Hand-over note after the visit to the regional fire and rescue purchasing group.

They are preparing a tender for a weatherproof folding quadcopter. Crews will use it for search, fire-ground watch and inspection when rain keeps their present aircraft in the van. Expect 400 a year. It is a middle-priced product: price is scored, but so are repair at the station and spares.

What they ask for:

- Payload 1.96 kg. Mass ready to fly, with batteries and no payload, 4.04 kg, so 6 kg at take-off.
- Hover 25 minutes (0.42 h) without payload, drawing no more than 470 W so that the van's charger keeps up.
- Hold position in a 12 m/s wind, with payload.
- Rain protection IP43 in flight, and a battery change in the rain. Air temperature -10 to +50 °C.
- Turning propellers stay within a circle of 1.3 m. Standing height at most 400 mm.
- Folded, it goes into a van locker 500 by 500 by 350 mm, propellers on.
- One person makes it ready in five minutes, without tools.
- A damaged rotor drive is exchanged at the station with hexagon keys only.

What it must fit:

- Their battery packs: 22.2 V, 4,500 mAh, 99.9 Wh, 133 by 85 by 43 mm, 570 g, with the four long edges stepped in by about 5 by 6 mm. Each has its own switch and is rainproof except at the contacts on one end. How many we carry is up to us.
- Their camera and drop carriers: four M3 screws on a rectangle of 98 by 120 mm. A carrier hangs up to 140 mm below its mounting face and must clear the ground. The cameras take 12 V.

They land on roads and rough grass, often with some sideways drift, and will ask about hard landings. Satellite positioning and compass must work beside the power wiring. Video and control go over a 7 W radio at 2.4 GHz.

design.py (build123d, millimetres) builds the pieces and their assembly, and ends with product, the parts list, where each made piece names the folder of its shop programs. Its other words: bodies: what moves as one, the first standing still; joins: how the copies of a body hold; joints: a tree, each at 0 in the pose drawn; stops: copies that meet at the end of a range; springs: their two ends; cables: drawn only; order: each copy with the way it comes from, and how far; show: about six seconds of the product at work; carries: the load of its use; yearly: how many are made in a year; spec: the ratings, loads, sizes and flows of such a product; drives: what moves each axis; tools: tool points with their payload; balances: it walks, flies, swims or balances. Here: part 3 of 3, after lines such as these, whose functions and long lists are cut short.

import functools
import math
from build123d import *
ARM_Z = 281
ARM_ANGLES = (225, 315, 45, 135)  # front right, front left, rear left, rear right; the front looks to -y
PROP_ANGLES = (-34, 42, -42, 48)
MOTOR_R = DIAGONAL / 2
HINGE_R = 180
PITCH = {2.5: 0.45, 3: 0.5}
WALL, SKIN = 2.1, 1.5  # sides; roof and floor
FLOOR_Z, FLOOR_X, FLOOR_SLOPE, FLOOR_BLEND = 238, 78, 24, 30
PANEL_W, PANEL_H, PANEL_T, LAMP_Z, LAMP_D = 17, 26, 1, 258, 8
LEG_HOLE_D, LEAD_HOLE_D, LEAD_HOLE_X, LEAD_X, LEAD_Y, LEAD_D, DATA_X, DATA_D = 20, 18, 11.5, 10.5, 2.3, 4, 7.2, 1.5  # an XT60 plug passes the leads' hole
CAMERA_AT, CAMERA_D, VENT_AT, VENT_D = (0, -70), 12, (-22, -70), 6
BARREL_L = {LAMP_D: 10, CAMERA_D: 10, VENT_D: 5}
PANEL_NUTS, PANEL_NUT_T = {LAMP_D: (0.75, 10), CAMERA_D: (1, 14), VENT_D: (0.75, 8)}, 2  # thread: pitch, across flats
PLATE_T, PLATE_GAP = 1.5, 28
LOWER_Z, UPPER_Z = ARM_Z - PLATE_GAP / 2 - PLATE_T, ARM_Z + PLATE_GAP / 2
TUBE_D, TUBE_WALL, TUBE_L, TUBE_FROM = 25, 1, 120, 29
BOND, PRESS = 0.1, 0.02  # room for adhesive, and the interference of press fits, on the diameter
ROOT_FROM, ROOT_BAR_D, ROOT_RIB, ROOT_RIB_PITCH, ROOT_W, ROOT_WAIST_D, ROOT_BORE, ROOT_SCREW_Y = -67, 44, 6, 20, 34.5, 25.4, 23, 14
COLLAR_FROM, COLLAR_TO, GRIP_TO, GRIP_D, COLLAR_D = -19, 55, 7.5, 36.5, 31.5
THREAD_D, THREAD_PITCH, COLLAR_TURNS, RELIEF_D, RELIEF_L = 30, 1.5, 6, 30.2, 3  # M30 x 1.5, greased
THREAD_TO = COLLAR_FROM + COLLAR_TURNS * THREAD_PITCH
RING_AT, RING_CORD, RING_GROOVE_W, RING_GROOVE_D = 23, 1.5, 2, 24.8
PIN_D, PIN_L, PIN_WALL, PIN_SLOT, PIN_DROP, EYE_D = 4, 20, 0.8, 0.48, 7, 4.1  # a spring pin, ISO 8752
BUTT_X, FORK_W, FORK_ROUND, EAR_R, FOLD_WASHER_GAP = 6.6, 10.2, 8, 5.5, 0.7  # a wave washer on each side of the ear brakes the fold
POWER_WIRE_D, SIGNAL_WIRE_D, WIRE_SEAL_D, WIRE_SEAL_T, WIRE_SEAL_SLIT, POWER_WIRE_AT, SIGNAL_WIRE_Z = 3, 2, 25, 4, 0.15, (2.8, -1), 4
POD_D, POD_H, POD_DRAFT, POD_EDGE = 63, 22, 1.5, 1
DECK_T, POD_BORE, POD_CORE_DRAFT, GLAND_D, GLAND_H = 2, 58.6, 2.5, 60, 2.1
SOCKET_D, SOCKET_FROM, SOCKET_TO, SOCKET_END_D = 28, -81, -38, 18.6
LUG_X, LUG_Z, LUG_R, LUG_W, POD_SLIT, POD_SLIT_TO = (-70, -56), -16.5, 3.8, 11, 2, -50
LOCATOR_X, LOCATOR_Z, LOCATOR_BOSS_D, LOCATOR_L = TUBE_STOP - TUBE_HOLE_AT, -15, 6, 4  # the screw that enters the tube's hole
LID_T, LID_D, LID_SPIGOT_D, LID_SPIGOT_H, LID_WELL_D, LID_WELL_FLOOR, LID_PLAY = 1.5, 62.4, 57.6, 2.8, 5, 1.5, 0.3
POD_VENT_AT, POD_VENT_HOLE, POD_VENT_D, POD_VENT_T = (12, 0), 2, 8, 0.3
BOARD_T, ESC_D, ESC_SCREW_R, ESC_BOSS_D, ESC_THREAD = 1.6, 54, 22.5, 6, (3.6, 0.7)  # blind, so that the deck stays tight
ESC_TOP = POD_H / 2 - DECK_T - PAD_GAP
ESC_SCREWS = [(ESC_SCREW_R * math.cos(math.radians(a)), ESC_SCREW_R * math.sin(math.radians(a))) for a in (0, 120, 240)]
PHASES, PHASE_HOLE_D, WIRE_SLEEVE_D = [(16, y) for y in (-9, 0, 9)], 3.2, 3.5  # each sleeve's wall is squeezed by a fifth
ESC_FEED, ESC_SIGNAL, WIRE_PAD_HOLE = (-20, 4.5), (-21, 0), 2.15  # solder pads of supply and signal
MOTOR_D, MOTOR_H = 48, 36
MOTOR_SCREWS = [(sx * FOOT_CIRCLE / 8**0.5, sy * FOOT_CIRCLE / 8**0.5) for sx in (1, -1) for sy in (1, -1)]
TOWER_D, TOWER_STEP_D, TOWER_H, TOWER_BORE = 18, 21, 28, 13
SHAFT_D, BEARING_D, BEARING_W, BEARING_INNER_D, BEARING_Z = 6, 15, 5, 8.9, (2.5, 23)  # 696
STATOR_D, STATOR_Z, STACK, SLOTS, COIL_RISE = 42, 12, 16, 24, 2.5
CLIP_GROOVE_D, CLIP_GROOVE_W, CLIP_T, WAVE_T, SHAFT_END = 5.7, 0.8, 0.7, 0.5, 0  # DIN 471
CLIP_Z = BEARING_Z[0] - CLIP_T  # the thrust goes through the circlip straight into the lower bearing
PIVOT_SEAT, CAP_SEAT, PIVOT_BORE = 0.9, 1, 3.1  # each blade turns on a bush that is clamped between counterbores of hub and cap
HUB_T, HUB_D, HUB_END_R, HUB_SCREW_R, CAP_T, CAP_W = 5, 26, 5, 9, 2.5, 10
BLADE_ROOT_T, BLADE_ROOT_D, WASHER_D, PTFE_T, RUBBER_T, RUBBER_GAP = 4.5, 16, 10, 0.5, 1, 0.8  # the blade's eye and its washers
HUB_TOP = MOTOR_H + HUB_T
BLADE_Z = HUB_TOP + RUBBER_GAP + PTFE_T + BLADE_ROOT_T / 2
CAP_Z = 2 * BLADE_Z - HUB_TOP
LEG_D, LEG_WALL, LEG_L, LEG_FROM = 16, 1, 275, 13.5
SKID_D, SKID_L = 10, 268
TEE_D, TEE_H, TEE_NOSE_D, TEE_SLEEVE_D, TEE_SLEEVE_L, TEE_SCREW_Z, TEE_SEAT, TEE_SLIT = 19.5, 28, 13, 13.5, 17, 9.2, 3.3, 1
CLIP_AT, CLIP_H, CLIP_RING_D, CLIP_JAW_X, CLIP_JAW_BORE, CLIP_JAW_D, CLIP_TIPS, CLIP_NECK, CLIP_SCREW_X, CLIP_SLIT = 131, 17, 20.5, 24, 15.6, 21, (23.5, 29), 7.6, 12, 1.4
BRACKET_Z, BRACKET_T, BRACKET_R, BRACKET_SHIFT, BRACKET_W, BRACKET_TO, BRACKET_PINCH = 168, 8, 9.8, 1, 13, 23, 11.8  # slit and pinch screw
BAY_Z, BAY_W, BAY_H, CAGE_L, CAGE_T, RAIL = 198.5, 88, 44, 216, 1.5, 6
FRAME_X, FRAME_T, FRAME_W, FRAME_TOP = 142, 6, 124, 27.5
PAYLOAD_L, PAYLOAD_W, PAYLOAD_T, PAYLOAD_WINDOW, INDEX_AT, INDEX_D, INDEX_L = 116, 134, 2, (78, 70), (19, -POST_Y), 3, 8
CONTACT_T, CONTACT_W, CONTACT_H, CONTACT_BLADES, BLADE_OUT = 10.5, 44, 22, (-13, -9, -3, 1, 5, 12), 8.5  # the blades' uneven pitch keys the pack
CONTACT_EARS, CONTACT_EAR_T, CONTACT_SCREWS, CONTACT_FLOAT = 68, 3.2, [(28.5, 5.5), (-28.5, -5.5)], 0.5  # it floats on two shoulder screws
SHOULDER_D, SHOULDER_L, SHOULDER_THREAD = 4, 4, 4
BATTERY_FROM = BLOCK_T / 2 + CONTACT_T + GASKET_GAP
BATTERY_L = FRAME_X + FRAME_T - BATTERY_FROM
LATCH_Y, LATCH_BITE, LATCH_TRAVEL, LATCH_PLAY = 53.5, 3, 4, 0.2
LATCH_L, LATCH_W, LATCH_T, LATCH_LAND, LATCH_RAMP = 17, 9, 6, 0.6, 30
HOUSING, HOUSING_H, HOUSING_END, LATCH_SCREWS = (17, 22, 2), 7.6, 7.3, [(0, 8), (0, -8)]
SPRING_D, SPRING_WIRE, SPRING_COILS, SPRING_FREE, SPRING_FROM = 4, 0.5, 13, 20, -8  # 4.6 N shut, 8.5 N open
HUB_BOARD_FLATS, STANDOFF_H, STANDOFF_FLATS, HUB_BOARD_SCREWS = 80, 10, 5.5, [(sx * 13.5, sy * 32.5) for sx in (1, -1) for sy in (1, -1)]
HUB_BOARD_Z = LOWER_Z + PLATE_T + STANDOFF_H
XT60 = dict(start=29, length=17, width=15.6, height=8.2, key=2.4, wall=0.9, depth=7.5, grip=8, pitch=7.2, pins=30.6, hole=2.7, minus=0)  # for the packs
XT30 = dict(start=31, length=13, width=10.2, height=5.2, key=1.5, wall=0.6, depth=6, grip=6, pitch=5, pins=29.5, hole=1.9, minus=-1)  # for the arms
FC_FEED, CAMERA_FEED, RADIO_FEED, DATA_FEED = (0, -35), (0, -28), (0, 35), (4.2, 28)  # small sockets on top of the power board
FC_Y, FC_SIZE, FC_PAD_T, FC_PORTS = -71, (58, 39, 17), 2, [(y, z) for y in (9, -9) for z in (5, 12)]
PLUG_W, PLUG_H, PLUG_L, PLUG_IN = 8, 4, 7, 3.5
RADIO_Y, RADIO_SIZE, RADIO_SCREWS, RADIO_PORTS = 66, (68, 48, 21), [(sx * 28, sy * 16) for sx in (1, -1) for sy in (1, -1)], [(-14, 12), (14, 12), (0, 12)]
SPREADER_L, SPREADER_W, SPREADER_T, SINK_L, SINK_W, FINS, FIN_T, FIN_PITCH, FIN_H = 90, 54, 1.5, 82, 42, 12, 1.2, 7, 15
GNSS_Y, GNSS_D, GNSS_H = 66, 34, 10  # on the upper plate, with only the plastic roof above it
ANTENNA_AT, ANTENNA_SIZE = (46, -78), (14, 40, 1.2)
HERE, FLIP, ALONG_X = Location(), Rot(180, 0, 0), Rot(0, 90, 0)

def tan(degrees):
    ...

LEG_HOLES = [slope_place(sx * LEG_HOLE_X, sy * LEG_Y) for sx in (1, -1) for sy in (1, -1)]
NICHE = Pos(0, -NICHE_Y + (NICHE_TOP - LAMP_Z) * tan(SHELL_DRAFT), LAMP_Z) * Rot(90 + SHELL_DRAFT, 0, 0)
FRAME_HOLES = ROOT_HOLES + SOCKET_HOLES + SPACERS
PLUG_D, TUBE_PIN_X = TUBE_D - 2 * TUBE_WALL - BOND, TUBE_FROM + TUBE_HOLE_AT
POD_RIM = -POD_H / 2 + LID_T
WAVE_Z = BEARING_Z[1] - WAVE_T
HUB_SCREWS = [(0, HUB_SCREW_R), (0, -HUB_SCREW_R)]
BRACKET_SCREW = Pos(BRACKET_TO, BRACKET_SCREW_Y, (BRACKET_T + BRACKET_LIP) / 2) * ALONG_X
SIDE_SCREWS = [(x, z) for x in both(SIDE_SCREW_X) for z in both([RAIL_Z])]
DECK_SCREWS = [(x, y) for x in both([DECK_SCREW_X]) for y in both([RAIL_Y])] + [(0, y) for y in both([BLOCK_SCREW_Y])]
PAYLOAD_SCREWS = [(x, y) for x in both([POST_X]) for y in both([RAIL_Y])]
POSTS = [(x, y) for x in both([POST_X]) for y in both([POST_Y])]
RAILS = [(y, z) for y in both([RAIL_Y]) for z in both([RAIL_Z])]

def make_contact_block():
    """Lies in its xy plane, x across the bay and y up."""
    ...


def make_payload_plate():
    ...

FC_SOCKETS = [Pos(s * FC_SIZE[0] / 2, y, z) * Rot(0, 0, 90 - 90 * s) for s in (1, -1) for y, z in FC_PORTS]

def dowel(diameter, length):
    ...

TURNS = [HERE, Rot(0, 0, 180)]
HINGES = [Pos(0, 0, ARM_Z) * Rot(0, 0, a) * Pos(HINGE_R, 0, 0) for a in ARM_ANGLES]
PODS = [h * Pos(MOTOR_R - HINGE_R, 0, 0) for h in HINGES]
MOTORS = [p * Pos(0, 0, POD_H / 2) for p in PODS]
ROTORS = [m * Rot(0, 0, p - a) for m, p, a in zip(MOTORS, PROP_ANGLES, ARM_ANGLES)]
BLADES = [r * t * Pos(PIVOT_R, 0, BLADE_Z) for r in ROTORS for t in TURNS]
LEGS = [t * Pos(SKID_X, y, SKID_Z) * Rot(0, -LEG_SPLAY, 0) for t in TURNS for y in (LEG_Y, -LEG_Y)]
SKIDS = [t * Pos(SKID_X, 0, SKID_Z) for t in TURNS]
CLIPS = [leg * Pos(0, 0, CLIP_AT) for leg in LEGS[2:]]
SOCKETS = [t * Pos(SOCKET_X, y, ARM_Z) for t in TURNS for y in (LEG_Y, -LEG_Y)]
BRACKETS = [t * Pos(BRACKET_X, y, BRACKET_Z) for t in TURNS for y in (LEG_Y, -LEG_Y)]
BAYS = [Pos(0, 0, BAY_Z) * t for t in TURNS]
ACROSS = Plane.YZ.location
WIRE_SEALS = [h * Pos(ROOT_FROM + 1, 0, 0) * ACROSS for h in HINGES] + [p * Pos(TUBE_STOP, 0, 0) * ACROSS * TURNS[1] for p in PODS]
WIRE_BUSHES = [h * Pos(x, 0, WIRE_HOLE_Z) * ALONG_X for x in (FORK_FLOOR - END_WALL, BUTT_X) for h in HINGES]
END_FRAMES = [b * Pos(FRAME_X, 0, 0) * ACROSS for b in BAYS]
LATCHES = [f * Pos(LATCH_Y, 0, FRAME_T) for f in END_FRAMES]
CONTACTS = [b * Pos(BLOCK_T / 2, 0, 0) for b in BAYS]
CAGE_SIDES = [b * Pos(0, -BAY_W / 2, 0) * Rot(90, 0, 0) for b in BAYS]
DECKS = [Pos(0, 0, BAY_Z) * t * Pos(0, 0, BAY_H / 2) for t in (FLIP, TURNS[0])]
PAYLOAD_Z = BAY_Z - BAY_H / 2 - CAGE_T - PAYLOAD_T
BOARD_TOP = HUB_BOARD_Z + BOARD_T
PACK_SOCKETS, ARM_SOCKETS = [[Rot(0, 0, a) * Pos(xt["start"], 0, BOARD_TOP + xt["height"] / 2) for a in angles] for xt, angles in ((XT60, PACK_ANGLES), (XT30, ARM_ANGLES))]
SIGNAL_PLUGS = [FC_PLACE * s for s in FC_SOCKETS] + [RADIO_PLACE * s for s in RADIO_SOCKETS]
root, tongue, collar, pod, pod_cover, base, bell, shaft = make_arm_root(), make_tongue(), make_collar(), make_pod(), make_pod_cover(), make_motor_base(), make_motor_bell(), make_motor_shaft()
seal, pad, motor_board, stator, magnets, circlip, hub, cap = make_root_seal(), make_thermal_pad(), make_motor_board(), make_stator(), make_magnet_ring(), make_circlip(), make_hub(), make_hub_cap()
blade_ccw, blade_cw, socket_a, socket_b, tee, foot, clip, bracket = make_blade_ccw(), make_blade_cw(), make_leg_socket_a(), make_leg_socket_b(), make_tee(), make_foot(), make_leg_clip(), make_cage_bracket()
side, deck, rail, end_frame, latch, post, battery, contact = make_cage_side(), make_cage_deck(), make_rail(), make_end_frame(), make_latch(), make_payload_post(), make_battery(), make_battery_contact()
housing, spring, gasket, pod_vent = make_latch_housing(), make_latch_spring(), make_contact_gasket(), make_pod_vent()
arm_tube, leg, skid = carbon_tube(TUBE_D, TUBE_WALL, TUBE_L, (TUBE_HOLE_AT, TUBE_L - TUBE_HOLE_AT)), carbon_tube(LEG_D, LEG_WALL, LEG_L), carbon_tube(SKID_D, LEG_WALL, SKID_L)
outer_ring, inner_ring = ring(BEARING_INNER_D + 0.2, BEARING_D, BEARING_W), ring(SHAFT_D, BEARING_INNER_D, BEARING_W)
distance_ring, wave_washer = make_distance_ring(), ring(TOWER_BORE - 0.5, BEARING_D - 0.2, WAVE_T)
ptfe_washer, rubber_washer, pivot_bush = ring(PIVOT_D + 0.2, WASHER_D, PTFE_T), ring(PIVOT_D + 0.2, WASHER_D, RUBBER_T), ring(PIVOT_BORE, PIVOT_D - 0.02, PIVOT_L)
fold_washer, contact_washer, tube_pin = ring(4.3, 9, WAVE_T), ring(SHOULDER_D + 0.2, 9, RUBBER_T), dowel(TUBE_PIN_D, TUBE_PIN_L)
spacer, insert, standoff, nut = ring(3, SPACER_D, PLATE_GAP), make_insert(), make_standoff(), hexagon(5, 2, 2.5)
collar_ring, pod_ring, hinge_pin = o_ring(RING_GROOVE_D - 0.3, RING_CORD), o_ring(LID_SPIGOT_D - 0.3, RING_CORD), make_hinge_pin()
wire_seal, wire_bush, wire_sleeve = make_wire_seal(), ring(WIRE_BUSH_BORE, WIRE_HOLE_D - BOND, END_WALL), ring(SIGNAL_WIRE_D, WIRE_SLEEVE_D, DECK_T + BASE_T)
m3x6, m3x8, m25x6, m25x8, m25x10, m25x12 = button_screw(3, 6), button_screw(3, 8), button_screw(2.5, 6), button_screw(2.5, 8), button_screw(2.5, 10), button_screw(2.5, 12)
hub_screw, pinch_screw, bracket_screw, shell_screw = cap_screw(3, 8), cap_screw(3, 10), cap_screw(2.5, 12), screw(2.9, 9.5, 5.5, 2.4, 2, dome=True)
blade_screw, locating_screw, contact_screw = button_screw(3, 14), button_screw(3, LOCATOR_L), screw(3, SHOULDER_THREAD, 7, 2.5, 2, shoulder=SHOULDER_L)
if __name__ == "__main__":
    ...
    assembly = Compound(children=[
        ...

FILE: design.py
        *[g * Pos(0, 0, LEG_FROM) * leg for g in LEGS],  # Leg
        *[g * tee for g in LEGS],  # Tee
        *[g * Pos(TEE_SEAT, 0, TEE_SCREW_Z) * ALONG_X * m25x10 for g in LEGS],  # Tee screw
        *[g * Pos(-TEE_SEAT - 2, 0, TEE_SCREW_Z) * ACROSS * nut for g in LEGS],  # Tee nut
        *[s * Pos(0, SKID_L / 2, 0) * Rot(90, 0, 0) * skid for s in SKIDS],  # Skid
        *[s * t * Pos(0, SKID_L / 2, 0) * Rot(90, 0, 0) * foot for s in SKIDS for t in TURNS],  # Foot
        *[c * clip for c in CLIPS],  # Leg clip
        *[c * Pos(CLIP_SCREW_X, -CLIP_NECK / 2, CLIP_H / 2) * Rot(90, 0, 0) * m25x10 for c in CLIPS],  # Clip screw
        *[c * Pos(CLIP_SCREW_X, CLIP_NECK / 2, CLIP_H / 2) * Rot(-90, 0, 0) * Rot(0, 0, 30) * nut for c in CLIPS],  # Clip nut
        *[b * bracket for b in BRACKETS],  # Cage bracket
        *[b * Pos(BRACKET_PINCH, -BRACKET_W / 2, 0) * Rot(90, 0, 0) * bracket_screw for b in BRACKETS],  # Bracket screw
        *[b * BRACKET_SCREW * m3x8 for b in BRACKETS],  # End frame screw
        *[f * end_frame for f in END_FRAMES],  # End frame
        *[f * Pos(y, z, FRAME_T) * m25x12 for f in END_FRAMES for y, z in RAILS],  # Rail screw
        *[Pos(0, y, BAY_Z + z) * rail for y, z in RAILS],  # Rail
        *[s * side for s in CAGE_SIDES],  # Cage side
        *[d * deck for d in DECKS],  # Cage deck
        *[s * Pos(x, z, CAGE_T) * m25x6 for s in CAGE_SIDES for x, z in SIDE_SCREWS],  # Side screw
        *[DECKS[0] * Pos(x, y, CAGE_T) * m25x6 for x, y in DECK_SCREWS],  # Deck screw
        *[DECKS[1] * Pos(x, y, CAGE_T) * m25x6 for x, y in DECK_SCREWS + PAYLOAD_SCREWS],  # Deck screw
        BAYS[0] * ACROSS * make_contact_block(),  # Contact block-1
        *[c * contact for c in CONTACTS],  # Battery contact
        *[c * Pos(CONTACT_EAR_T, y, z) * ALONG_X * contact_washer for c in CONTACTS for y, z in CONTACT_SCREWS],  # Contact washer
        *[c * Pos(0, y, z) * ALONG_X * contact_screw for c in CONTACTS for y, z in CONTACT_SCREWS],  # Contact screw
        *[c * Pos(CONTACT_T, 0, 0) * ACROSS * gasket for c in CONTACTS],  # Contact gasket
        Pos(0, 0, PAYLOAD_Z) * make_payload_plate(),  # Payload plate-1
        *[Pos(x, y, PAYLOAD_Z) * FLIP * m25x8 for x, y in PAYLOAD_SCREWS],  # Payload screw
        *[Pos(x, y, PAYLOAD_Z) * post for x, y in POSTS],  # Payload post
        *[Pos(x, y, PAYLOAD_Z + PAYLOAD_T) * m3x8 for x, y in POSTS],  # Post screw
        Pos(*INDEX_AT, PAYLOAD_Z + PAYLOAD_T - INDEX_L) * dowel(INDEX_D, INDEX_L),  # Index pin-1
        *[b * Pos(BATTERY_FROM, 0, 0) * battery for b in BAYS],  # Battery
        *[p * latch for p in LATCHES],  # Latch
        *[p * Pos(SPRING_FROM, 0, LATCH_T / 2) * ALONG_X * spring for p in LATCHES],  # Latch spring
        *[p * housing for p in LATCHES],  # Latch housing
        *[p * Pos(x, y, HOUSING_H) * m25x12 for p in LATCHES for x, y in LATCH_SCREWS],  # Latch screw
        *[h * Pos(RING_AT, 0, 0) * ALONG_X * collar_ring for h in HINGES],  # Collar O-ring
        *[h * Pos(0, PIN_L / 2, -PIN_DROP) * Rot(90, 0, 0) * hinge_pin for h in HINGES],  # Hinge pin
        *[h * Pos(0, s * (FORK_W - FOLD_WASHER_GAP - WAVE_T) / 2, -PIN_DROP) * Rot(-s * 90, 0, 0) * fold_washer for h in HINGES for s in (1, -1)],  # Fold washer
        *[h * tongue for h in HINGES],  # Tongue
        *[h * Pos(TUBE_FROM, 0, 0) * ALONG_X * arm_tube for h in HINGES],  # Arm tube
        *[h * collar for h in HINGES],  # Collar
        *[h * Pos(TUBE_PIN_X, 0, BOND - TUBE_D / 2) * tube_pin for h in HINGES],  # Tube pin
        *[place * wire_seal for place in WIRE_SEALS],  # Wire seal
        *[place * wire_bush for place in WIRE_BUSHES],  # Wire bush
        *[p * pod for p in PODS],  # Pod
        *[p * Pos(x, -LUG_W / 2, LUG_Z) * Rot(90, 0, 0) * pinch_screw for p in PODS for x in LUG_X],  # Pod screw
        *[p * Pos(LOCATOR_X, 0, LOCATOR_Z) * FLIP * locating_screw for p in PODS],  # Pod locating screw
        *[p * Pos(0, 0, ESC_TOP) * pad for p in PODS],  # Thermal pad
        *[p * Pos(0, 0, ESC_TOP) * FLIP * motor_board for p in PODS],  # Motor board
        *[p * Pos(0, 0, POD_RIM + GLAND_H / 2) * pod_ring for p in PODS],  # Pod O-ring
        *[p * pod_cover for p in PODS],  # Pod cover
        *[p * Pos(*POD_VENT_AT, POD_RIM) * pod_vent for p in PODS],  # Pod vent
        *[p * Pos(x, y, ESC_TOP - BOARD_T - LID_WELL_FLOOR) * FLIP * m25x6 for p in PODS for x, y in ESC_SCREWS],  # Pod cover screw
        *[m * base for m in MOTORS],  # Motor base
        *[m * Pos(x, y, -DECK_T) * FLIP * m3x6 for m in MOTORS for x, y in MOTOR_SCREWS],  # Motor screw
        *[m * Pos(x, y, -DECK_T) * wire_sleeve for m in MOTORS for x, y in PHASES],  # Wire sleeve
        *[m * Pos(0, 0, z) * outer_ring for m in MOTORS for z in BEARING_Z],  # Bearing outer ring
        *[r * Pos(0, 0, z) * inner_ring for r in ROTORS for z in BEARING_Z],  # Bearing inner ring
        *[m * Pos(0, 0, STATOR_Z) * stator for m in MOTORS],  # Stator
        *[r * magnets for r in ROTORS],  # Magnet ring
        *[r * bell for r in ROTORS],  # Motor bell
        *[r * shaft for r in ROTORS],  # Motor shaft
        *[r * Pos(0, 0, TOWER_H) * distance_ring for r in ROTORS],  # Distance ring
        *[m * Pos(0, 0, WAVE_Z) * wave_washer for m in MOTORS],  # Wave washer
        *[r * Pos(0, 0, CLIP_Z) * circlip for r in ROTORS],  # Circlip
        *[r * Pos(0, 0, MOTOR_H) * hub for r in ROTORS],  # Hub
        *[r * Pos(x, y, HUB_TOP) * hub_screw for r in ROTORS for x, y in HUB_SCREWS],  # Hub screw
        *[b * t * Pos(0, 0, BLADE_ROOT_T / 2 + PTFE_T) * rubber_washer for b in BLADES for t in (FLIP, TURNS[0])],  # Rubber washer
        *[b * t * Pos(0, 0, BLADE_ROOT_T / 2) * ptfe_washer for b in BLADES for t in (FLIP, TURNS[0])],  # PTFE washer
        *[b * blade_ccw for b in BLADES[0:2] + BLADES[4:6]],  # Blade CCW
        *[b * blade_cw for b in BLADES[2:4] + BLADES[6:8]],  # Blade CW
        *[r * Pos(0, 0, CAP_Z) * cap for r in ROTORS],  # Hub cap
        *[b * Pos(0, 0, HUB_TOP - PIVOT_SEAT - BLADE_Z) * pivot_bush for b in BLADES],  # Pivot bush

        *[b * Pos(0, 0, CAP_Z + CAP_T - BLADE_Z) * blade_screw for b in BLADES],  # Blade screw
    ])


# ================================================================ product
def made(name, material, finish):
    return name, {"folder": name.lower().replace(" ", "_"), "material": material, "finish": finish}


def bought(name, what, finish, material=None, grams=None, **more):
    return name, {"bought": what, "finish": finish, **({"material": material, "grams": grams} if material else {}), **more}


def thread(male, diameter, start, end, pitch=None):
    return {"male": male, "d": diameter, "pitch": pitch or PITCH[diameter], "from": list(start), "to": list(end)}


def barrel(size):
    return thread(True, size, (0, 0, 0), (0, 0, -BARREL_L[size]), PANEL_NUTS[size][0])


def copies(name, first, last=None):
    return [f"{name}-{k}" for k in range(first, (last or first) + 1)]


def share(name, k, count=1):
    """The copies of a piece that belong to the k-th arm, leg or bay."""
    return copies(name, k * count + 1, (k + 1) * count)


def point(place, x=0.0, y=0.0, z=0.0):
    return [round(v, 3) for v in (place * Pos(x, y, z)).position]


def way(place, x=0.0, y=0.0, z=0.0):
    return [round(v, 5) for v in ((place * Pos(x, y, z)).position - place.position).normalized()]


def put(names, source=None, travel=40):
    return {"put": [names] if isinstance(names, str) else names, **({"from": list(source), "travel": travel} if source else {})}


CARBON = "phenolic laminate"
AL, AL_HARD, BLACK, STEEL = "aluminium 6061-T6", "aluminium 7075-T6", "black anodised", "blackened stainless steel"
CARBON_LOOK, WHITE = "#1b1c1e plastic", "#f4f4f6 plastic"
MOTOR = "frameless outrunner motor 4216, 310 KV, 22.2 V 30 A"
# Machine screws are set in liquid threadlocker, which takes none of their tightening torque; both boards are conformally coated; the bearings are sealed, 2RS.
# The self-sealing screws come with a dry locking patch and get no liquid, which would craze the polycarbonate of shell and pod covers.
PIECES = dict([
    made("Lower plate", "FR4", CARBON_LOOK), made("Upper plate", "FR4", CARBON_LOOK), made("Arm root", AL_HARD, BLACK), made("Root seal", "rubber EPDM", "black rubber"),
    made("Leg socket A", AL, BLACK), made("Leg socket B", AL, BLACK), made("Lower shell", "PC-ABS", WHITE), made("Upper cover", "PC-ABS", WHITE), made("Side panel", "PC", "#dcdde0 plastic"),
    made("Heat spreader", AL, "clear anodised aluminium"), made("Fin grille", "PA12", "black plastic"), made("Power board", "FR4", "green"), made("Damping pad", "foam", "dark grey foam"),
    made("Tee", "PA6-GF30", "black plastic"), made("Foot", "rubber EPDM", "black rubber"), made("Leg clip", "PA12", "black plastic"), made("Cage bracket", AL, BLACK), made("End frame", AL, BLACK),
    made("Rail", AL, BLACK), made("Cage side", CARBON, CARBON_LOOK), made("Cage deck", CARBON, CARBON_LOOK), made("Contact block", AL, BLACK), made("Payload plate", CARBON, CARBON_LOOK),
    made("Payload post", AL, BLACK), made("Latch", "acetal (POM)", "black plastic"), made("Tongue", AL_HARD, BLACK), made("Collar", AL, BLACK), made("Pod", "aluminium A380", "black paint"), made("Thermal pad", "silicone", "grey silicone"),
    made("Motor board", "FR4", "green"), made("Pod cover", "PC", "black plastic"), made("Motor base", AL, BLACK), made("Motor bell", AL_HARD, BLACK), made("Motor shaft", "stainless steel 420", "stainless steel"),
    made("Wire seal", "rubber EPDM", "black rubber"), made("Hub", AL_HARD, BLACK), made("Hub cap", AL, BLACK), made("Blade CCW", "PA6-GF30", "#3c3d40 plastic"), made("Blade CW", "PA6-GF30", "#3c3d40 plastic"),
    made("Latch housing", AL, BLACK), made("Latch spring", "stainless steel 304", "stainless steel"), made("Contact gasket", "foam", "dark grey foam"), made("Distance ring", AL, "aluminium"),
    *[bought(name, f"ISO7380 M{size}", STEEL) for size, names in {
        "3x4": ("Pod locating screw",), "3x6": ("Board screw",), "3x8": ("Frame screw", "Post screw", "End frame screw"), "3x14": ("Blade screw",),
        "2.5x6": ("Side screw", "Deck screw"), "2.5x8": ("Payload screw",), "2.5x10": ("Tee screw", "Clip screw"), "2.5x12": ("Rail screw", "Latch screw")}.items() for name in names],
    *[bought(name, f"self-sealing button head screw M{size} x 6, O-ring under the head, nylon locking patch", STEEL, "stainless steel", grams, threads=[thread(True, size, (0, 0, 0), (0, 0, -6))])
      for name, size, grams in (("Cover screw", 3, 0.5), ("Motor screw", 3, 0.5), ("Radio screw", 2.5, 0.3), ("Pod cover screw", 2.5, 0.3))],
    *[bought(name, "ISO4762 M3x10", STEEL) for name in ("Socket screw", "Pod screw")],
    *[bought(name, "ISO4032 M2.5", STEEL) for name in ("Tee nut", "Clip nut")],
    bought("Hub screw", "ISO4762 M3x8", STEEL), bought("Bracket screw", "ISO4762 M2.5x12", STEEL), bought("Shell screw", "TAPPING 2.9x9.5", STEEL), bought("Grille screw", "TAPPING 2.9x9.5", STEEL), bought("Cover insert", "INSERT M3x4", "brass"),
    bought("Hinge pin", "stainless slotted spring pin 4 x 20, ISO 8752 A, for a drilled hole of 4", "stainless steel", "stainless spring steel", 1.2), bought("Index pin", "ISO2338 3x8", STEEL), bought("Fold washer", "DIN137 M4", STEEL),
    bought("Tube pin", "ISO2338 3x4", "stainless steel"), bought("Pod vent", "self-adhesive membrane vent on a polyester backing, 8 x 0.3, IP67", "white plastic", "PET", 0.02),
    bought("Bearing outer ring", "BEARING 696", "stainless steel"), bought("Bearing inner ring", "BEARING 696", "stainless steel"),
    bought("Collar O-ring", "ORING 24.5x1.5", "black rubber"), bought("Pod O-ring", "ORING 57.3x1.5", "black rubber"),
    bought("Pivot bush", "ground stainless spacer sleeve 3.1 x 5 f7 x 9", "stainless steel", "stainless steel", 0.85),
    bought("Contact screw", "low-head shoulder screw 4 x 4, M3 x 4", STEEL, "stainless steel", 1.3, threads=[thread(True, 3, (0, 0, 0), (0, 0, -SHOULDER_THREAD))]),
    bought("Spacer", "aluminium round spacer M3 x 28, threaded", "red anodised", "aluminium", 1.4, threads=[thread(False, 3, (0, 0, 0), (0, 0, PLATE_GAP))]),
    bought("Standoff", "hexagon standoff M3 x 10, female-female, 5.5 across flats, brass", "brass", "brass", 1.76, threads=[thread(False, 3, (0, 0, end), (0, 0, STANDOFF_H / 2)) for end in (0, STANDOFF_H)]),
    *[bought(name, f"thin panel nut M{size}x{pitch}, hexagon {flats}, 2 thick, brass", "nickel", "brass", grams, threads=[thread(False, size, (0, 0, 0), (0, 0, PANEL_NUT_T), pitch)])
      for (name, grams), (size, (pitch, flats)) in zip((("Lamp nut", 0.69), ("Socket nut", 1.1), ("Vent nut", 0.52)), PANEL_NUTS.items())],
    bought("Circlip", "shaft circlip DIN 471 6 x 0.7, groove 5.7 x 0.8", "stainless steel", "stainless spring steel", 0.1, flexible=True),
    bought("Wave washer", "bearing preload wave washer 12.5 x 14.8 x 0.15, 1.2 high when free, 10 N at 0.5", "stainless steel", "stainless spring steel", 0.05),
    bought("PTFE washer", "PTFE shim washer 5.2 x 10 x 0.5", "grey plastic", "PTFE", 0.06), bought("Rubber washer", "rubber washer 5.2 x 10 x 1", "black rubber", "rubber EPDM", 0.07),
    bought("Contact washer", "rubber washer 4.2 x 9 x 1", "black rubber", "rubber EPDM", 0.06),
    bought("Arm tube", "roll-wrapped carbon-fibre tube 25 x 23, 120 long, cut and drilled by its maker", CARBON_LOOK, "carbon fibre", 14),
    bought("Leg", "roll-wrapped carbon-fibre tube 16 x 14, 275 long", CARBON_LOOK, "carbon fibre", 20), bought("Skid", "roll-wrapped carbon-fibre tube 10 x 8, 268 long", CARBON_LOOK, "carbon fibre", 11.7),
    bought("Stator", MOTOR, "copper", "electrical steel and copper", 96), bought("Magnet ring", MOTOR, "blackened steel", "steel and neodymium", 46),
    bought("Front sealing strip", "silicone sponge strip 1 x 1.4, 203 long", "white silicone", "silicone foam", 0.2), bought("Side sealing strip", "silicone sponge strip 1 x 1.4, 184 long", "white silicone", "silicone foam", 0.2),
    bought("Leg grommet", "narrow-flange rubber grommet 23 x 15 for a 20 mm hole in a 1.5 mm panel", "black rubber", "rubber EPDM", 1.5, flexible=True),
    bought("Lead grommet", "split rubber cable grommet for an 18 mm hole in a 1.5 mm panel, three bores", "black rubber", "rubber EPDM", 1.9, flexible=True),
    bought("Wire sleeve", "silicone sleeving 2 x 3.5, cut to 6 long", "black silicone", "silicone", 0.05), bought("Wire bush", "nylon cable bush 11.5 x 12.4 x 2.5", "black plastic", "PA6", 0.05),
    bought("Status lamp", "sealed panel indicator lamp M8 with gasket, RGB LED, 5 V", "#c8cace plastic", "PC", 2, threads=[barrel(LAMP_D)]),
    bought("Camera socket", "sealed M12 panel socket with gasket, 8 pins, 30 V 2 A", "nickel", "brass", 8, threads=[barrel(CAMERA_D)]),
    bought("Vent", "PTFE membrane vent plug M6 with gasket, IP67", "white plastic", "PA6", 0.5, threads=[barrel(VENT_D)]), bought("Antenna", "adhesive patch antenna 2.4 GHz", "black plastic", "FR4", 2),
    bought("Radio unit", "radio and video link, air unit, 2.4 GHz, 12 V 7 W", "aluminium", "aluminium", 70, threads=[thread(False, 2.5, (x, y, 0), (x, y, 5)) for x, y in RADIO_SCREWS]),
    bought("Flight controller", "flight controller with inertial unit and barometer, 10 to 52 V 4 W", "aluminium", "aluminium", 46),
    bought("Satellite receiver", "satellite receiver with compass, 5 V 0.5 W", "black plastic", "ABS", 20),
    bought("Power socket", "XT60PW board socket, 60 A", "yellow plastic", "PA6 and brass", 4), bought("Power plug", "XT60 cable plug, 60 A", "yellow plastic", "PA6 and brass", 3.5),
    bought("Arm socket", "XT30PW board socket, 30 A", "yellow plastic", "PA6 and brass", 1.2), bought("Arm plug", "XT30 cable plug, 30 A", "yellow plastic", "PA6 and brass", 1),
    bought("Signal plug", "latching signal plug, 1.25 mm pitch, 1 A", "white plastic", "PA6", 0.3),
    bought("Battery contact", "shrouded six-blade battery connector, floating, potted, 60 A", "black plastic", "PA6 and plated copper", 14),
    bought("Battery", "smart lithium polymer battery 22.2 V 4500 mAh 99.9 Wh, with switch, protection and thermistor", "#232427 plastic", "ABS", 570),
])
PIECES["Arm root"]["threads"] = [thread(True, THREAD_D, (COLLAR_FROM, 0, 0), (THREAD_TO, 0, 0), THREAD_PITCH)]
PIECES["Collar"]["threads"] = [thread(False, THREAD_D, (COLLAR_FROM, 0, 0), (THREAD_TO, 0, 0), THREAD_PITCH)]

ARMS, UPWARD, DOWNWARD = range(4), (0, 0, 1), (0, 0, -1)
ARM_PIECES = {"Tongue": 1, "Collar O-ring": 1, "Arm tube": 1, "Tube pin": 1, "Pod": 1, "Pod screw": 2, "Pod locating screw": 1, "Pod vent": 1, "Thermal pad": 1, "Motor board": 1, "Pod O-ring": 1, "Pod cover": 1, "Pod cover screw": 3, "Motor base": 1, "Motor screw": 4, "Bearing outer ring": 2, "Wave washer": 1, "Stator": 1, "Wire sleeve": 3}
ROTOR_PIECES = {"Motor bell": 1, "Magnet ring": 1, "Motor shaft": 1, "Bearing inner ring": 2, "Distance ring": 1, "Circlip": 1, "Hub": 1, "Hub screw": 2, "Rubber washer": 4, "PTFE washer": 4, "Hub cap": 1, "Pivot bush": 2, "Blade screw": 2}
BLADE_NAMES = [f"Blade {('CCW', 'CW')[k % 2]}-{k // 2 * 2 + j}" for k in ARMS for j in (1, 2)]
SOCKET_NAMES = [f"Leg socket {hand}-{k}" for k in (1, 2) for hand in "AB"]
BODIES = {"frame": ["Lower plate-1"]}
for k in ARMS:
    BODIES[f"arm {k + 1}"] = [c for name, count in ARM_PIECES.items() for c in share(name, k, count)] + [f"Wire seal-{k + 5}", f"Wire bush-{k + 5}"]
    BODIES[f"collar {k + 1}"] = share("Collar", k)
    BODIES[f"rotor {k + 1}"] = [c for name, count in ROTOR_PIECES.items() for c in share(name, k, count)]
BODIES |= {f"blade {j + 1}": [name] for j, name in enumerate(BLADE_NAMES)}
BODIES |= {f"{name.lower()} {k + 1}": share(name, k) for name in ("Battery", "Latch") for k in (0, 1)}

# Pinch screws on carbon tubes are tightened to 0.5 N m, some 800 N each. The wire sleeves go in wet with silicone sealant.
JOINS = [*[[c, "Upper cover-1", "press"] for c in copies("Cover insert", 1, 8)], *[[c, "Lower shell-1", "press"] for c in copies("Lead grommet", 1, 2)],
         *[[c, "Lower shell-1", "glue"] for c in ("Side panel-1", "Heat spreader-1", "Antenna-1", "Antenna-2")],
         *[[f"{name} sealing strip-{k}", "Lower shell-1", "glue"] for name in ("Front", "Side") for k in (1, 2)],
         *[[c, "Power board-1", "solder"] for c in copies("Power socket", 1, 2) + copies("Arm socket", 1, 4)],
         *[[f"{name} plug-{k + 1}", f"{name} socket-{k + 1}", "press"] for name, count in (("Power", 2), ("Arm", 4)) for k in range(count)],
         *[[f"Contact gasket-{k}", f"Battery contact-{k}", "glue"] for k in (1, 2)],
         *[[f"Signal plug-{k}", "Flight controller-1" if k <= len(FC_SOCKETS) else "Radio unit-1", "press"] for k in range(1, len(SIGNAL_PLUGS) + 1)],
         ["Damping pad-1", "Lower plate-1", "glue"], ["Flight controller-1", "Damping pad-1", "glue"], ["Satellite receiver-1", "Upper plate-1", "glue"], ["Index pin-1", "Payload plate-1", "glue"],
         ["Leg clip-1", "Leg-3", "clamp"], ["Leg clip-2", "Leg-4", "clamp"]]
for k, n in enumerate(range(1, 5)):
    JOINS += [[SOCKET_NAMES[k], f"Leg-{n}", "clamp"], [f"Cage bracket-{n}", f"Leg-{n}", "clamp"], [f"Tee-{n}", f"Leg-{n}", "clamp"], [f"Tee-{n}", f"Skid-{k // 2 + 1}", "clamp"], [f"Foot-{n}", f"Skid-{k // 2 + 1}", "press"],
              [f"Root seal-{n}", f"Arm root-{n}", "press"], [f"Hinge pin-{n}", f"Arm root-{n}", "press"], [f"Arm tube-{n}", f"Tongue-{n}", "glue"], [f"Tube pin-{n}", f"Tongue-{n}", "glue"], [f"Pod-{n}", f"Arm tube-{n}", "clamp"],
              [f"Stator-{n}", f"Motor base-{n}", "glue"], [f"Magnet ring-{n}", f"Motor bell-{n}", "glue"], [f"Motor shaft-{n}", f"Motor bell-{n}", "press"], [f"Circlip-{n}", f"Motor shaft-{n}", "snap"],
              [f"Bearing outer ring-{2 * n - 1}", f"Motor base-{n}", "press"], [f"Bearing inner ring-{2 * n}", f"Motor shaft-{n}", "press"],
              *[[c, f"Pod-{n}", "press"] for c in share("Wire sleeve", k, 3)], [f"Pod vent-{n}", f"Pod cover-{n}", "glue"],
              [f"Wire seal-{n}", f"Arm root-{n}", "press"], [f"Wire seal-{n + 4}", f"Pod-{n}", "press"], [f"Wire bush-{n}", f"Arm root-{n}", "glue"], [f"Wire bush-{n + 4}", f"Tongue-{n}", "glue"]]

COLLAR_LOOSE, COLLAR_OPEN = 360 * COLLAR_TURNS, MOTOR_R - HINGE_R + SOCKET_FROM - COLLAR_TO  # six turns take it off the root's thread; then it slides along the tube to the pod
BLADE_SWING = (-105, 122)  # back against the hub, forward against a hub screw
JOINTS, STOPS, SPRINGS = [], [], []
for k, n in enumerate(range(1, 5)):
    JOINTS += [{"name": f"fold {n}", "type": "hinge", "on": "frame", "moves": f"arm {n}", "at": point(HINGES[k], z=-PIN_DROP), "axis": way(HINGES[k], y=1), "range": [0, 90],
                "after": {f"collar {n}.turn": COLLAR_LOOSE, f"collar {n}.slide": COLLAR_OPEN}, "holds_by": [f"Fold washer-{2 * n}", f"Tongue-{n}"]},
               {"name": f"collar {n}", "type": "turn-slide", "on": f"arm {n}", "moves": f"collar {n}", "at": point(HINGES[k]), "axis": way(HINGES[k], x=1), "range": {"turn": [0, COLLAR_LOOSE], "slide": [0, COLLAR_OPEN]},
                "holds_by": [f"Collar O-ring-{n}", f"Collar-{n}"]},
               {"name": f"rotor {n}", "type": "hinge", "on": f"arm {n}", "moves": f"rotor {n}", "at": point(MOTORS[k], z=STATOR_Z), "axis": [0, 0, (1, -1)[k % 2]]}]
    STOPS += [{"joint": f"fold {n}", "at": end, "between": [f"Tongue-{n}", f"Arm root-{n}"]} for end in (0, 90)]
    STOPS += [{"joint": f"collar {n}.slide", "at": 0, "between": [f"Collar-{n}", f"Tongue-{n}"]}, {"joint": f"collar {n}.slide", "at": COLLAR_OPEN, "between": [f"Collar-{n}", f"Pod-{n}"]}]
JOINTS += [{"name": f"blade {j + 1}", "type": "hinge", "on": f"rotor {j // 2 + 1}", "moves": f"blade {j + 1}", "at": point(place), "axis": [0, 0, (1, -1)[j % 2]],
            "range": sorted(a * (1, -1)[(j + j // 2) % 2] for a in BLADE_SWING),
            "holds_by": [f"PTFE washer-{2 * j + 2}", BLADE_NAMES[j]]} for j, place in enumerate(BLADES)]
for k, n in enumerate((1, 2)):
    JOINTS += [{"name": f"latch {n}", "type": "slide", "on": "frame", "moves": f"latch {n}", "at": point(LATCHES[k], z=LATCH_T / 2), "axis": way(LATCHES[k], x=1), "range": [0, LATCH_TRAVEL]},
               {"name": f"battery {n}", "type": "slide", "on": "frame", "moves": f"battery {n}", "at": point(BAYS[k], x=FRAME_X), "axis": way(BAYS[k], x=1), "range": [0, BATTERY_L],
                "after": {f"latch {n}": LATCH_TRAVEL}, "comes_out": True, "holds_by": [f"Latch-{n}", f"Battery-{n}"]}]
    STOPS += [{"joint": f"latch {n}", "at": end, "between": [f"Latch-{n}", f"Latch housing-{n}"]} for end in (0, LATCH_TRAVEL)]
    SPRINGS += [{"copy": f"Latch spring-{n}", "from": ["frame", point(LATCHES[k], x=HOUSING_END, z=LATCH_T / 2)], "to": [f"latch {n}", point(LATCHES[k], x=SPRING_FROM, z=LATCH_T / 2)]}]


def lead(diameter, colour, *runs):
    """A cable through the corners of its runs, (body, place, corners) each, bent at a little over three diameters."""
    through = []
    for body, place, corners in runs:
        p = [Vector(*point(place, *c)) for c in corners]
        along = [(b - a).normalized() for a, b in zip(p, p[1:])]
        marks = [(p[0], along[0])]
        for corner, before, after in zip(p[1:], along, along[1:]):
            back = 3.4 * diameter * tan(before.get_angle(after) / 2)
            marks += [(corner - before * back, before), (corner + after * back, after)] if back > 1 else [(corner, (before + after).normalized())]
        through += [[body, [round(v, 2) for v in at], [round(v, 4) for v in heading]] for at, heading in marks + [(p[-1], along[-1])]]
    return {"d": diameter, "finish": f"{colour} rubber", "through": through}


def over_edge(x, socket):
    """From under the power board, round its edge and down into a socket on its top."""
    y = math.copysign(PAST_BOARD, socket[1])
    return [(x, y, UNDER_BOARD), (x, y, OVER_BOARD), (*socket, OVER_BOARD), (*socket, BOARD_TOP)]


def twisted(pair_wire, place, side):
    """The same wire with the turns that it makes round its partner, from its plug to the arm's root; they keep the pair's field off the compass."""
    turns = [(TWIST_FROM + TWIST_PITCH * (a - TWIST[0]) / 360, side * TWIST_R * math.cos(math.radians(a)), side * TWIST_R * math.sin(math.radians(a))) for a in TWIST]
    marks = [["frame", point(place, x, y, z + POWER_WIRE_AT[1] / 2), way(place, TWIST_PITCH / math.tau, -z, y)] for x, y, z in turns]
    return pair_wire | {"through": pair_wire["through"][:1] + marks + pair_wire["through"][1:]}


# Supply: two packs, 22.2 V, 21 A hovering and 120 A in bursts, each switched by its own button; 12 AWG leads and an XT60 each to the power board.
# There an ideal diode for each pack keeps one from charging the other, and leaves an empty bay's blades dead.
# Rail 22.2 V: four XT30 outputs, 5 A hovering and 30 A peak each, by 16 AWG wires through root, fold and tube to the motor boards; 0.2 A to the flight controller, on a 2 A fuse of its own.
# Two rails of 12 V, each from its own converter and fuse on the power board: radio unit 0.6 A; camera socket 1.5 A.
# Rail 5 V, from the flight controller: receiver and lamp. Video runs from the camera socket to the radio unit, commands from there to the flight controller.
# Each motor: three phase wires from its motor board, which reads position from the idle phase, holds the current to 30 A by its shunt, cuts off at a stall or when hot,
# and brakes electrically, easing off above 26 V; a signal lead from the flight controller. Pod, motor and leads come off as one unit: their plugs pass tube, fold and root.
# There is no stop button: the packs' buttons cut the supply, their own protection cuts a short circuit, and the motor boards stop when their signal ends.
(PACK_END, _, PACK_Z), POD_X = point(PACK_SOCKETS[0], x=XT60["length"] + XT60["grip"]), MOTOR_R - HINGE_R
ARM_END, ARM_PLUG_Z = XT30["start"] + XT30["length"] + XT30["grip"] - HINGE_R, BOARD_TOP + XT30["height"] / 2 - ARM_Z
TWIST_FROM, TWIST_PITCH, TWIST_R, TWIST = ARM_END + 9, 24, 1.6, range(60, 661, 60)
FC_X, FC_LOW, FC_HIGH = FC_SIZE[0] / 2 + PLUG_L - PLUG_IN, *[LOWER_Z + PLATE_T + FC_PAD_T + z for _, z in FC_PORTS[:2]]
FC_INNER, FC_OUTER = FC_Y + FC_PORTS[0][0], FC_Y + FC_PORTS[2][0]
RADIO_END, RADIO_Z = RADIO_Y - RADIO_SIZE[1] / 2 - PLUG_L + PLUG_IN, FLOOR_Z + SKIN + SPREADER_T + RADIO_PORTS[0][1]
CONTACT_TOP, CAMERA_END = BAY_Z + CONTACT_H / 2, FLOOR_Z + BARREL_L[CAMERA_D]
UNDER_BOARD, OVER_BOARD, PAST_BOARD, RECEIVER_Z = HUB_BOARD_Z - 5, HUB_BOARD_Z + 15, HUB_BOARD_FLATS / 2 + 9, UPPER_Z + PLATE_T + 3
SLACK = [(42 + 20 * k, rise) for k, rise in enumerate((9.5, -14.5, 14, -11.5))]  # waves in the tube: a fold of 90 degrees draws 16 mm of the supply wires and 21 of the signal lead
CABLES = []
for k, n in enumerate(range(1, 5)):
    for s, colour in ((-1, "red"), (1, "black")):
        y, z, pin = s * POWER_WIRE_AT[0], POWER_WIRE_AT[1], s * XT30["pitch"] / 2
        inboard = [(ARM_END, pin, ARM_PLUG_Z), (ROOT_FROM - 1, y, z), (-54, y, z), (-38, y, -8), (-21, s * 1.7, 3.2), (-11, s * 1.7, 3.2)]
        outboard = [(12, s * 1.7, 3.2), (20, s * 1.7, 3.2), *[(x, y, -rise) for x, rise in SLACK], (128, y, -z), (POD_X - 29, y, -z), (POD_X + ESC_FEED[0], s * ESC_FEED[1], ESC_TOP - BOARD_T - 1.5)]
        CABLES.append(twisted(lead(POWER_WIRE_D, colour, ("frame", HINGES[k], inboard), (f"arm {n}", HINGES[k], outboard)), HINGES[k], s))
    side = math.copysign(1, math.cos(math.radians(ARM_ANGLES[k])))
    start = [(side * FC_X, FC_OUTER, FC_HIGH), (side * 50, FC_OUTER, FC_HIGH + 2), (side * 52, -56, 290)] if k < 2 else [(side * FC_X, FC_INNER, FC_HIGH), (side * 44, FC_INNER, FC_HIGH + 2), (side * 44, -48, 289), (side * 44, 44, 290)]
    inboard = [point(HINGES[k], x, 0, z) for x, z in ((-82, SIGNAL_WIRE_Z), (ROOT_FROM - 1, SIGNAL_WIRE_Z), (-54, SIGNAL_WIRE_Z), (-39, 9), (-19, 6.5), (-11, 6.5))]
    outboard = [(12, 0, 6.5), (20, 0, 6.5), *[(x, 0, rise) for x, rise in SLACK], (122, 0, -SIGNAL_WIRE_Z), (POD_X - 27, 0, -SIGNAL_WIRE_Z), (POD_X + ESC_SIGNAL[0], 0, ESC_TOP - BOARD_T - 1)]
    CABLES.append(lead(SIGNAL_WIRE_D, "grey", ("frame", HERE, start + inboard), (f"arm {n}", HINGES[k], outboard)))
    CABLES += [lead(2, "black", (f"arm {n}", PODS[k], [(x, y, ESC_TOP), (x, y, POD_H / 2 + STATOR_Z - COIL_RISE)])) for x, y in PHASES]
for turn in TURNS:
    CABLES += [lead(LEAD_D, colour, ("frame", turn, [(LEAD_X, s * LEAD_Y, CONTACT_TOP), (LEAD_X, s * LEAD_Y, 256), (40, s * 3, 256), *[(x, s * XT60["pitch"] / 2, z) for x, z in ((84, 248), (84, PACK_Z), (PACK_END, PACK_Z))]])) for s, colour in ((1, "red"), (-1, "black"))]
CABLES += [lead(DATA_D, "grey", ("frame", HERE, [(s * DATA_X, 0, CONTACT_TOP), (s * DATA_X, 0, UNDER_BOARD), *over_edge(s * DATA_X, (s * DATA_FEED[0], DATA_FEED[1]))])) for s in (1, -1)]
CABLES += [lead(2, "red", ("frame", HERE, corners)) for corners in (
    [(FC_X, FC_INNER, FC_LOW), (41, FC_INNER, FC_LOW), (41, -47, FC_LOW), (10, -46, FC_LOW), (10, -46, OVER_BOARD), (*FC_FEED, OVER_BOARD), (*FC_FEED, BOARD_TOP)],
    [(RADIO_PORTS[1][0], RADIO_END, RADIO_Z), (RADIO_PORTS[1][0], 18, RADIO_Z), (0, 18, UNDER_BOARD), *over_edge(0, RADIO_FEED)],
    [(-2, CAMERA_AT[1], CAMERA_END), (-2, CAMERA_AT[1], 258), (-2, -17, 258), (-6, -17, UNDER_BOARD), *over_edge(-7, CAMERA_FEED)])]
CABLES += [lead(2, "grey", ("frame", HERE, corners)) for corners in (
    [(-FC_X, FC_INNER, FC_LOW), (-46, FC_INNER, FC_LOW), (-46, FC_INNER, 248), (-46, 30, 248), (RADIO_PORTS[0][0], 30, RADIO_Z), (RADIO_PORTS[0][0], RADIO_END, RADIO_Z)],
    [(3, CAMERA_AT[1], CAMERA_END), (3, CAMERA_AT[1], 258), (3, 8, 258), (RADIO_PORTS[2][0], 26, RADIO_Z), (RADIO_PORTS[2][0], RADIO_END, RADIO_Z)],
    [(FC_X, FC_OUTER, FC_LOW), (42, FC_OUTER, FC_LOW), (40, -68, RECEIVER_Z), (0, 25, RECEIVER_Z), (0, GNSS_Y - GNSS_D / 2, RECEIVER_Z)])]
CABLES += [lead(1.2, colour, ("frame", HERE, [(-FC_X, FC_OUTER + s, FC_LOW), (-46, FC_OUTER + s, FC_LOW), (-46, FC_OUTER + s, LAMP_Z), (s, s - 86, LAMP_Z), point(NICHE, x=s, z=PANEL_T - BARREL_L[LAMP_D])])) for s, colour in ((1, "red"), (-1, "black"))]
CABLES += [lead(1.2, "black", ("frame", HERE, [(s * 26, RADIO_Y - RADIO_SIZE[1] / 2, 244), (s * 26, 28, 244), (s * ANTENNA_AT[0], -20, 242), (s * ANTENNA_AT[0], ANTENNA_AT[1] + ANTENNA_SIZE[1] / 2, FLOOR_Z + SKIN + 0.8)])) for s in (1, -1)]


def each(name, places, travel=20, first=1, **along):
    """One step for each copy, which comes along an axis of its own place."""
    return [put(f"{name}-{first + k}", way(place, **along), travel) for k, place in enumerate(places)]


def lifted_in(name, places, along, first=1):
    """One step for each copy, which is lowered through an opening of the upper plate and then pushed home along x of its own place."""
    return [{"put": [f"{name}-{first + k}"], "path": [[along * v for v in way(place, x=1)], [0, 0, 40]]} for k, place in enumerate(places)]


def arm_steps(k):
    """The tube is bonded and pinned in the open, before the collar goes on."""
    n, outward = k + 1, way(HINGES[k], x=1)
    return [put(f"Tongue-{n}"), put(f"Wire bush-{n + 4}", way(HINGES[k], x=-1), 20), put(f"Collar O-ring-{n}", outward, 35), put(f"Arm tube-{n}", outward, 25), put(f"Tube pin-{n}", DOWNWARD, 10)]


def drive_steps(k):
    n, bearings = k + 1, list(zip(share("Bearing outer ring", k, 2), share("Bearing inner ring", k, 2)))
    bell = [put(f"Motor bell-{n}"), put(f"Magnet ring-{n}", DOWNWARD, 20), put(f"Motor shaft-{n}", UPWARD, 45), put(f"Distance ring-{n}", DOWNWARD, 40), put(list(bearings[1]), DOWNWARD, 40)]
    motor = [put(f"Motor base-{n}"), put(list(bearings[0]), DOWNWARD, 15), put(f"Wave washer-{n}", UPWARD, 15), put(f"Stator-{n}", UPWARD, 25),
             {"group": f"bell {n}", "steps": bell}, put(f"@bell {n}", UPWARD, 40), put(f"Circlip-{n}", DOWNWARD, 10)]
    return [put(f"Pod-{n}"), put(f"Wire seal-{n + 4}", way(HINGES[k], x=-1), 50), {"group": f"motor {n}", "steps": motor}, put(f"@motor {n}", UPWARD, 15), put(share("Motor screw", k, 4), DOWNWARD, 30), put(share("Wire sleeve", k, 3), DOWNWARD, 30),
            put(f"Thermal pad-{n}", DOWNWARD, 25), put(f"Motor board-{n}", DOWNWARD, 25),
            put(f"Pod O-ring-{n}", DOWNWARD, 10), {"group": f"pod cover {n}", "steps": [put(f"Pod cover-{n}"), put(f"Pod vent-{n}", UPWARD, 20)]}, put(f"@pod cover {n}", DOWNWARD, 25), put(share("Pod cover screw", k, 3), DOWNWARD, 30)]


def propeller_steps(k):
    rubber, ptfe = share("Rubber washer", k, 4), share("PTFE washer", k, 4)
    layers = ([f"Hub-{k + 1}"], share("Hub screw", k, 2), share("Pivot bush", k, 2), rubber[0::2], ptfe[0::2], BLADE_NAMES[2 * k:2 * k + 2], ptfe[1::2], rubber[1::2], [f"Hub cap-{k + 1}"], share("Blade screw", k, 2))
    return [put(layer, UPWARD, 20) for layer in layers]


HOLES = len(FRAME_HOLES)
SHELL_STEPS = [put("Lower shell-1"), put("Heat spreader-1", UPWARD, 50), put("Radio unit-1", UPWARD, 50), put(copies("Radio screw", 1, 4), DOWNWARD, 15), put("Fin grille-1", DOWNWARD, 25), put(copies("Grille screw", 1, 2), DOWNWARD, 15), put(copies("Signal plug", len(FC_SOCKETS) + 1, len(SIGNAL_PLUGS)), (0, -1, 0), 10), put(copies("Antenna", 1, 2), UPWARD, 50),
               put("Side panel-1", way(NICHE, z=1), 15), put("Status lamp-1", way(NICHE, z=1), 25), put("Lamp nut-1", way(NICHE, z=-1), 12),
               put(["Camera socket-1", "Vent-1"], DOWNWARD, 15), put(["Socket nut-1", "Vent nut-1"], UPWARD, 15), *each("Leg grommet", LEG_HOLES, 10, z=1)]
CAGE_STEPS = [put("Cage deck-1"), put(["Rail-2", "Rail-4"], UPWARD, 15), put("Contact block-1", UPWARD, 15), put(copies("Deck screw", 1, 6), DOWNWARD, 12), *each("Battery contact", BAYS, 20, x=1),
              *[put(share(name, k, 2), way(BAYS[k], x=1), 20) for name in ("Contact washer", "Contact screw") for k in (0, 1)], *each("Contact gasket", BAYS, 15, x=1), *each("Cage side", CAGE_SIDES, 15, z=1), put(["Rail-1", "Rail-3"], UPWARD, 15),
              put(copies("Side screw", 1, 8), (0, -1, 0), 12), put(copies("Side screw", 9, 16), (0, 1, 0), 12), put("Cage deck-2", UPWARD, 15), put(copies("Deck screw", 7, 16), UPWARD, 12),
              *each("End frame", BAYS, 10, x=1), *[put(share("Rail screw", k, 4), way(BAYS[k], x=1), 15) for k in (0, 1)], *each("Cage bracket", BRACKETS, 15, z=-1), *each("End frame screw", BRACKETS, 12, x=1),
              *each("Latch", LATCHES, 10, z=1), *each("Latch spring", LATCHES, 20, x=1), *each("Latch housing", LATCHES, 15, z=1), *[put(share("Latch screw", k, 2), way(LATCHES[k], z=1), 15) for k in (0, 1)]]
PAYLOAD_STEPS = [put("Payload plate-1"), put(copies("Payload post", 1, 4), DOWNWARD, 10), put(copies("Post screw", 1, 4), UPWARD, 12), put("Index pin-1", DOWNWARD, 10)]
# The cage is squared on the bench with its brackets. It slides up the first two legs, and the other two go through it into their sockets, which sets its height.
ORDER = [put("Lower plate-1"), put(copies("Arm root", 1, 4), UPWARD), *each("Wire bush", HINGES, 65, x=-1), put(SOCKET_NAMES, UPWARD), put(copies("Spacer", 1, 8), UPWARD), put(copies("Standoff", 1, 4), UPWARD),
         put(copies("Frame screw", 1, HOLES) + copies("Board screw", 1, 4), DOWNWARD, 15), *each("Root seal", HINGES, 55, x=1),
         {"group": "lower shell", "steps": SHELL_STEPS}, put("@lower shell", DOWNWARD, 60), put(copies("Shell screw", 1, 4), UPWARD),
         {"group": "power hub", "steps": [put("Power board-1"), put(copies("Power socket", 1, 2) + copies("Arm socket", 1, 4), UPWARD, 15)]}, put("@power hub", UPWARD), put(copies("Board screw", 5, 8), UPWARD),
         put("Damping pad-1", UPWARD), put("Flight controller-1", UPWARD), put("Upper plate-1", UPWARD), put(copies("Frame screw", HOLES + 1, 2 * HOLES), UPWARD, 15), put("Satellite receiver-1", UPWARD),
         *each("Leg", LEGS[:2], 70, z=-1), put(copies("Lead grommet", 1, 2), DOWNWARD, 10), {"group": "cage", "steps": CAGE_STEPS}, put("@cage", way(LEGS[0], z=-1), 170), *each("Leg", LEGS[2:], 150, first=3, z=-1),
         *each("Socket screw", SOCKETS, 14, x=1), *each("Bracket screw", BRACKETS, 14, y=-1), *lifted_in("Power plug", PACK_SOCKETS, 20),
         {"group": "payload mount", "steps": PAYLOAD_STEPS}, put("@payload mount", DOWNWARD, 30), put(copies("Payload screw", 1, 4), DOWNWARD, 12),
         *each("Leg clip", CLIPS, 140, z=-1), *each("Clip nut", CLIPS, 10, y=1), *each("Clip screw", CLIPS, 24, y=-1),
         *each("Tee", LEGS, 25, z=-1), put(copies("Skid", 1, 2), (0, -1, 0), 210), *each("Tee nut", LEGS, 12, x=-1), *each("Tee screw", LEGS, 18, x=1), put(["Foot-1", "Foot-4"], (0, 1, 0), 20), put(["Foot-2", "Foot-3"], (0, -1, 0), 20)]
for k, n in enumerate(range(1, 5)):
    ORDER += [{"group": f"arm {n}", "steps": arm_steps(k)}, put(f"@arm {n}", way(HINGES[k], x=1), 20), put(share("Fold washer", k, 2), DOWNWARD, 15), put(f"Hinge pin-{n}", way(HINGES[k], y=1), 30),
              put(f"Collar-{n}", way(HINGES[k], x=1), 175), {"group": f"drive {n}", "steps": drive_steps(k)}, put(f"@drive {n}", way(HINGES[k], x=1), 50),
              put(f"Pod locating screw-{n}", DOWNWARD, 10), put(share("Pod screw", k, 2), way(HINGES[k], y=-1), 14)]
ORDER += [*lifted_in("Wire seal", HINGES, -20), *lifted_in("Arm plug", ARM_SOCKETS, 7), *lifted_in("Signal plug", SIGNAL_PLUGS[:len(FC_SOCKETS)], 7.5)]
ORDER += [put(copies("Front sealing strip", 1, 2) + copies("Side sealing strip", 1, 2), UPWARD),
          {"group": "cover", "steps": [put("Upper cover-1"), put(copies("Cover insert", 1, 8), DOWNWARD, 10)]}, put("@cover", UPWARD, 50), put(copies("Cover screw", 1, 8), DOWNWARD, 45),
          *[step for k in ARMS for step in propeller_steps(k)]]
ORDER += [put(f"Battery-{k + 1}", way(BAYS[k], x=1), BATTERY_L + 15) | {"aside": {f"Latch-{k + 1}": [LATCH_TRAVEL * v for v in way(LATCHES[k], x=1)]}} for k in (0, 1)]


def all_of(name, value, count=4, motion=""):
    return {f"{name} {n}{motion}": value for n in range(1, count + 1)}


def collars(turn, slide=COLLAR_TURNS * THREAD_PITCH):
    return all_of("collar", turn, motion=".turn") | all_of("collar", slide, motion=".slide")


PARKED = {f"rotor {k + 1}": 2700 + ((1, -1)[k % 2] * (ARM_ANGLES[k] + 90 - PROP_ANGLES[k]) - 180) % 360 for k in ARMS}
product = {
    "name": "Weatherproof folding quadcopter",
    "yearly": 400,
    "pieces": PIECES,
    "bodies": BODIES,
    "joins": JOINS,
    "joints": JOINTS,
    "stops": STOPS,
    "springs": SPRINGS,
    "drives": [{"joint": f"rotor {n}", "by": [f"Stator-{n}", f"Magnet ring-{n}"], "rated": 0.35, "peak": 0.8, "speed": 6500 * 6, "brake": False} for n in range(1, 5)],
    "tools": [{"on": "Payload plate-1", "at": [0, 0, PAYLOAD_Z], "payload_kg": 1.96}],
    "balances": True,
    "cables": CABLES,
    "order": ORDER,
    "show": [{"move": all_of("rotor", 360), "seconds": 0.8}, {"move": all_of("rotor", 2520), "seconds": 2.4, "steady": True}, {"move": PARKED, "seconds": 0.8},
             {"move": collars(COLLAR_LOOSE) | all_of("blade", 85, 8), "seconds": 0.8}, {"move": collars(COLLAR_LOOSE, COLLAR_OPEN), "seconds": 0.4}, {"move": all_of("fold", 90), "seconds": 0.9},
             {"move": all_of("fold", 0), "seconds": 0.9}, {"move": collars(COLLAR_LOOSE), "seconds": 0.4}, {"move": collars(0, 0) | all_of("blade", 0, 8), "seconds": 0.8}],
    "carries": [{"on": copies("Payload post", 1, 4), "newtons": 19.2}],
    "spec": {"grams": 4040, "volts": 22.2, "watts": 470, "ip": 43, "run_hours": 0.42,
             "loads": [{"on": f"Hub-{n}", "newtons": 38, "way": [0, 0, 1], "at": point(ROTORS[n - 1], z=HUB_TOP)} for n in range(1, 5)]},
}
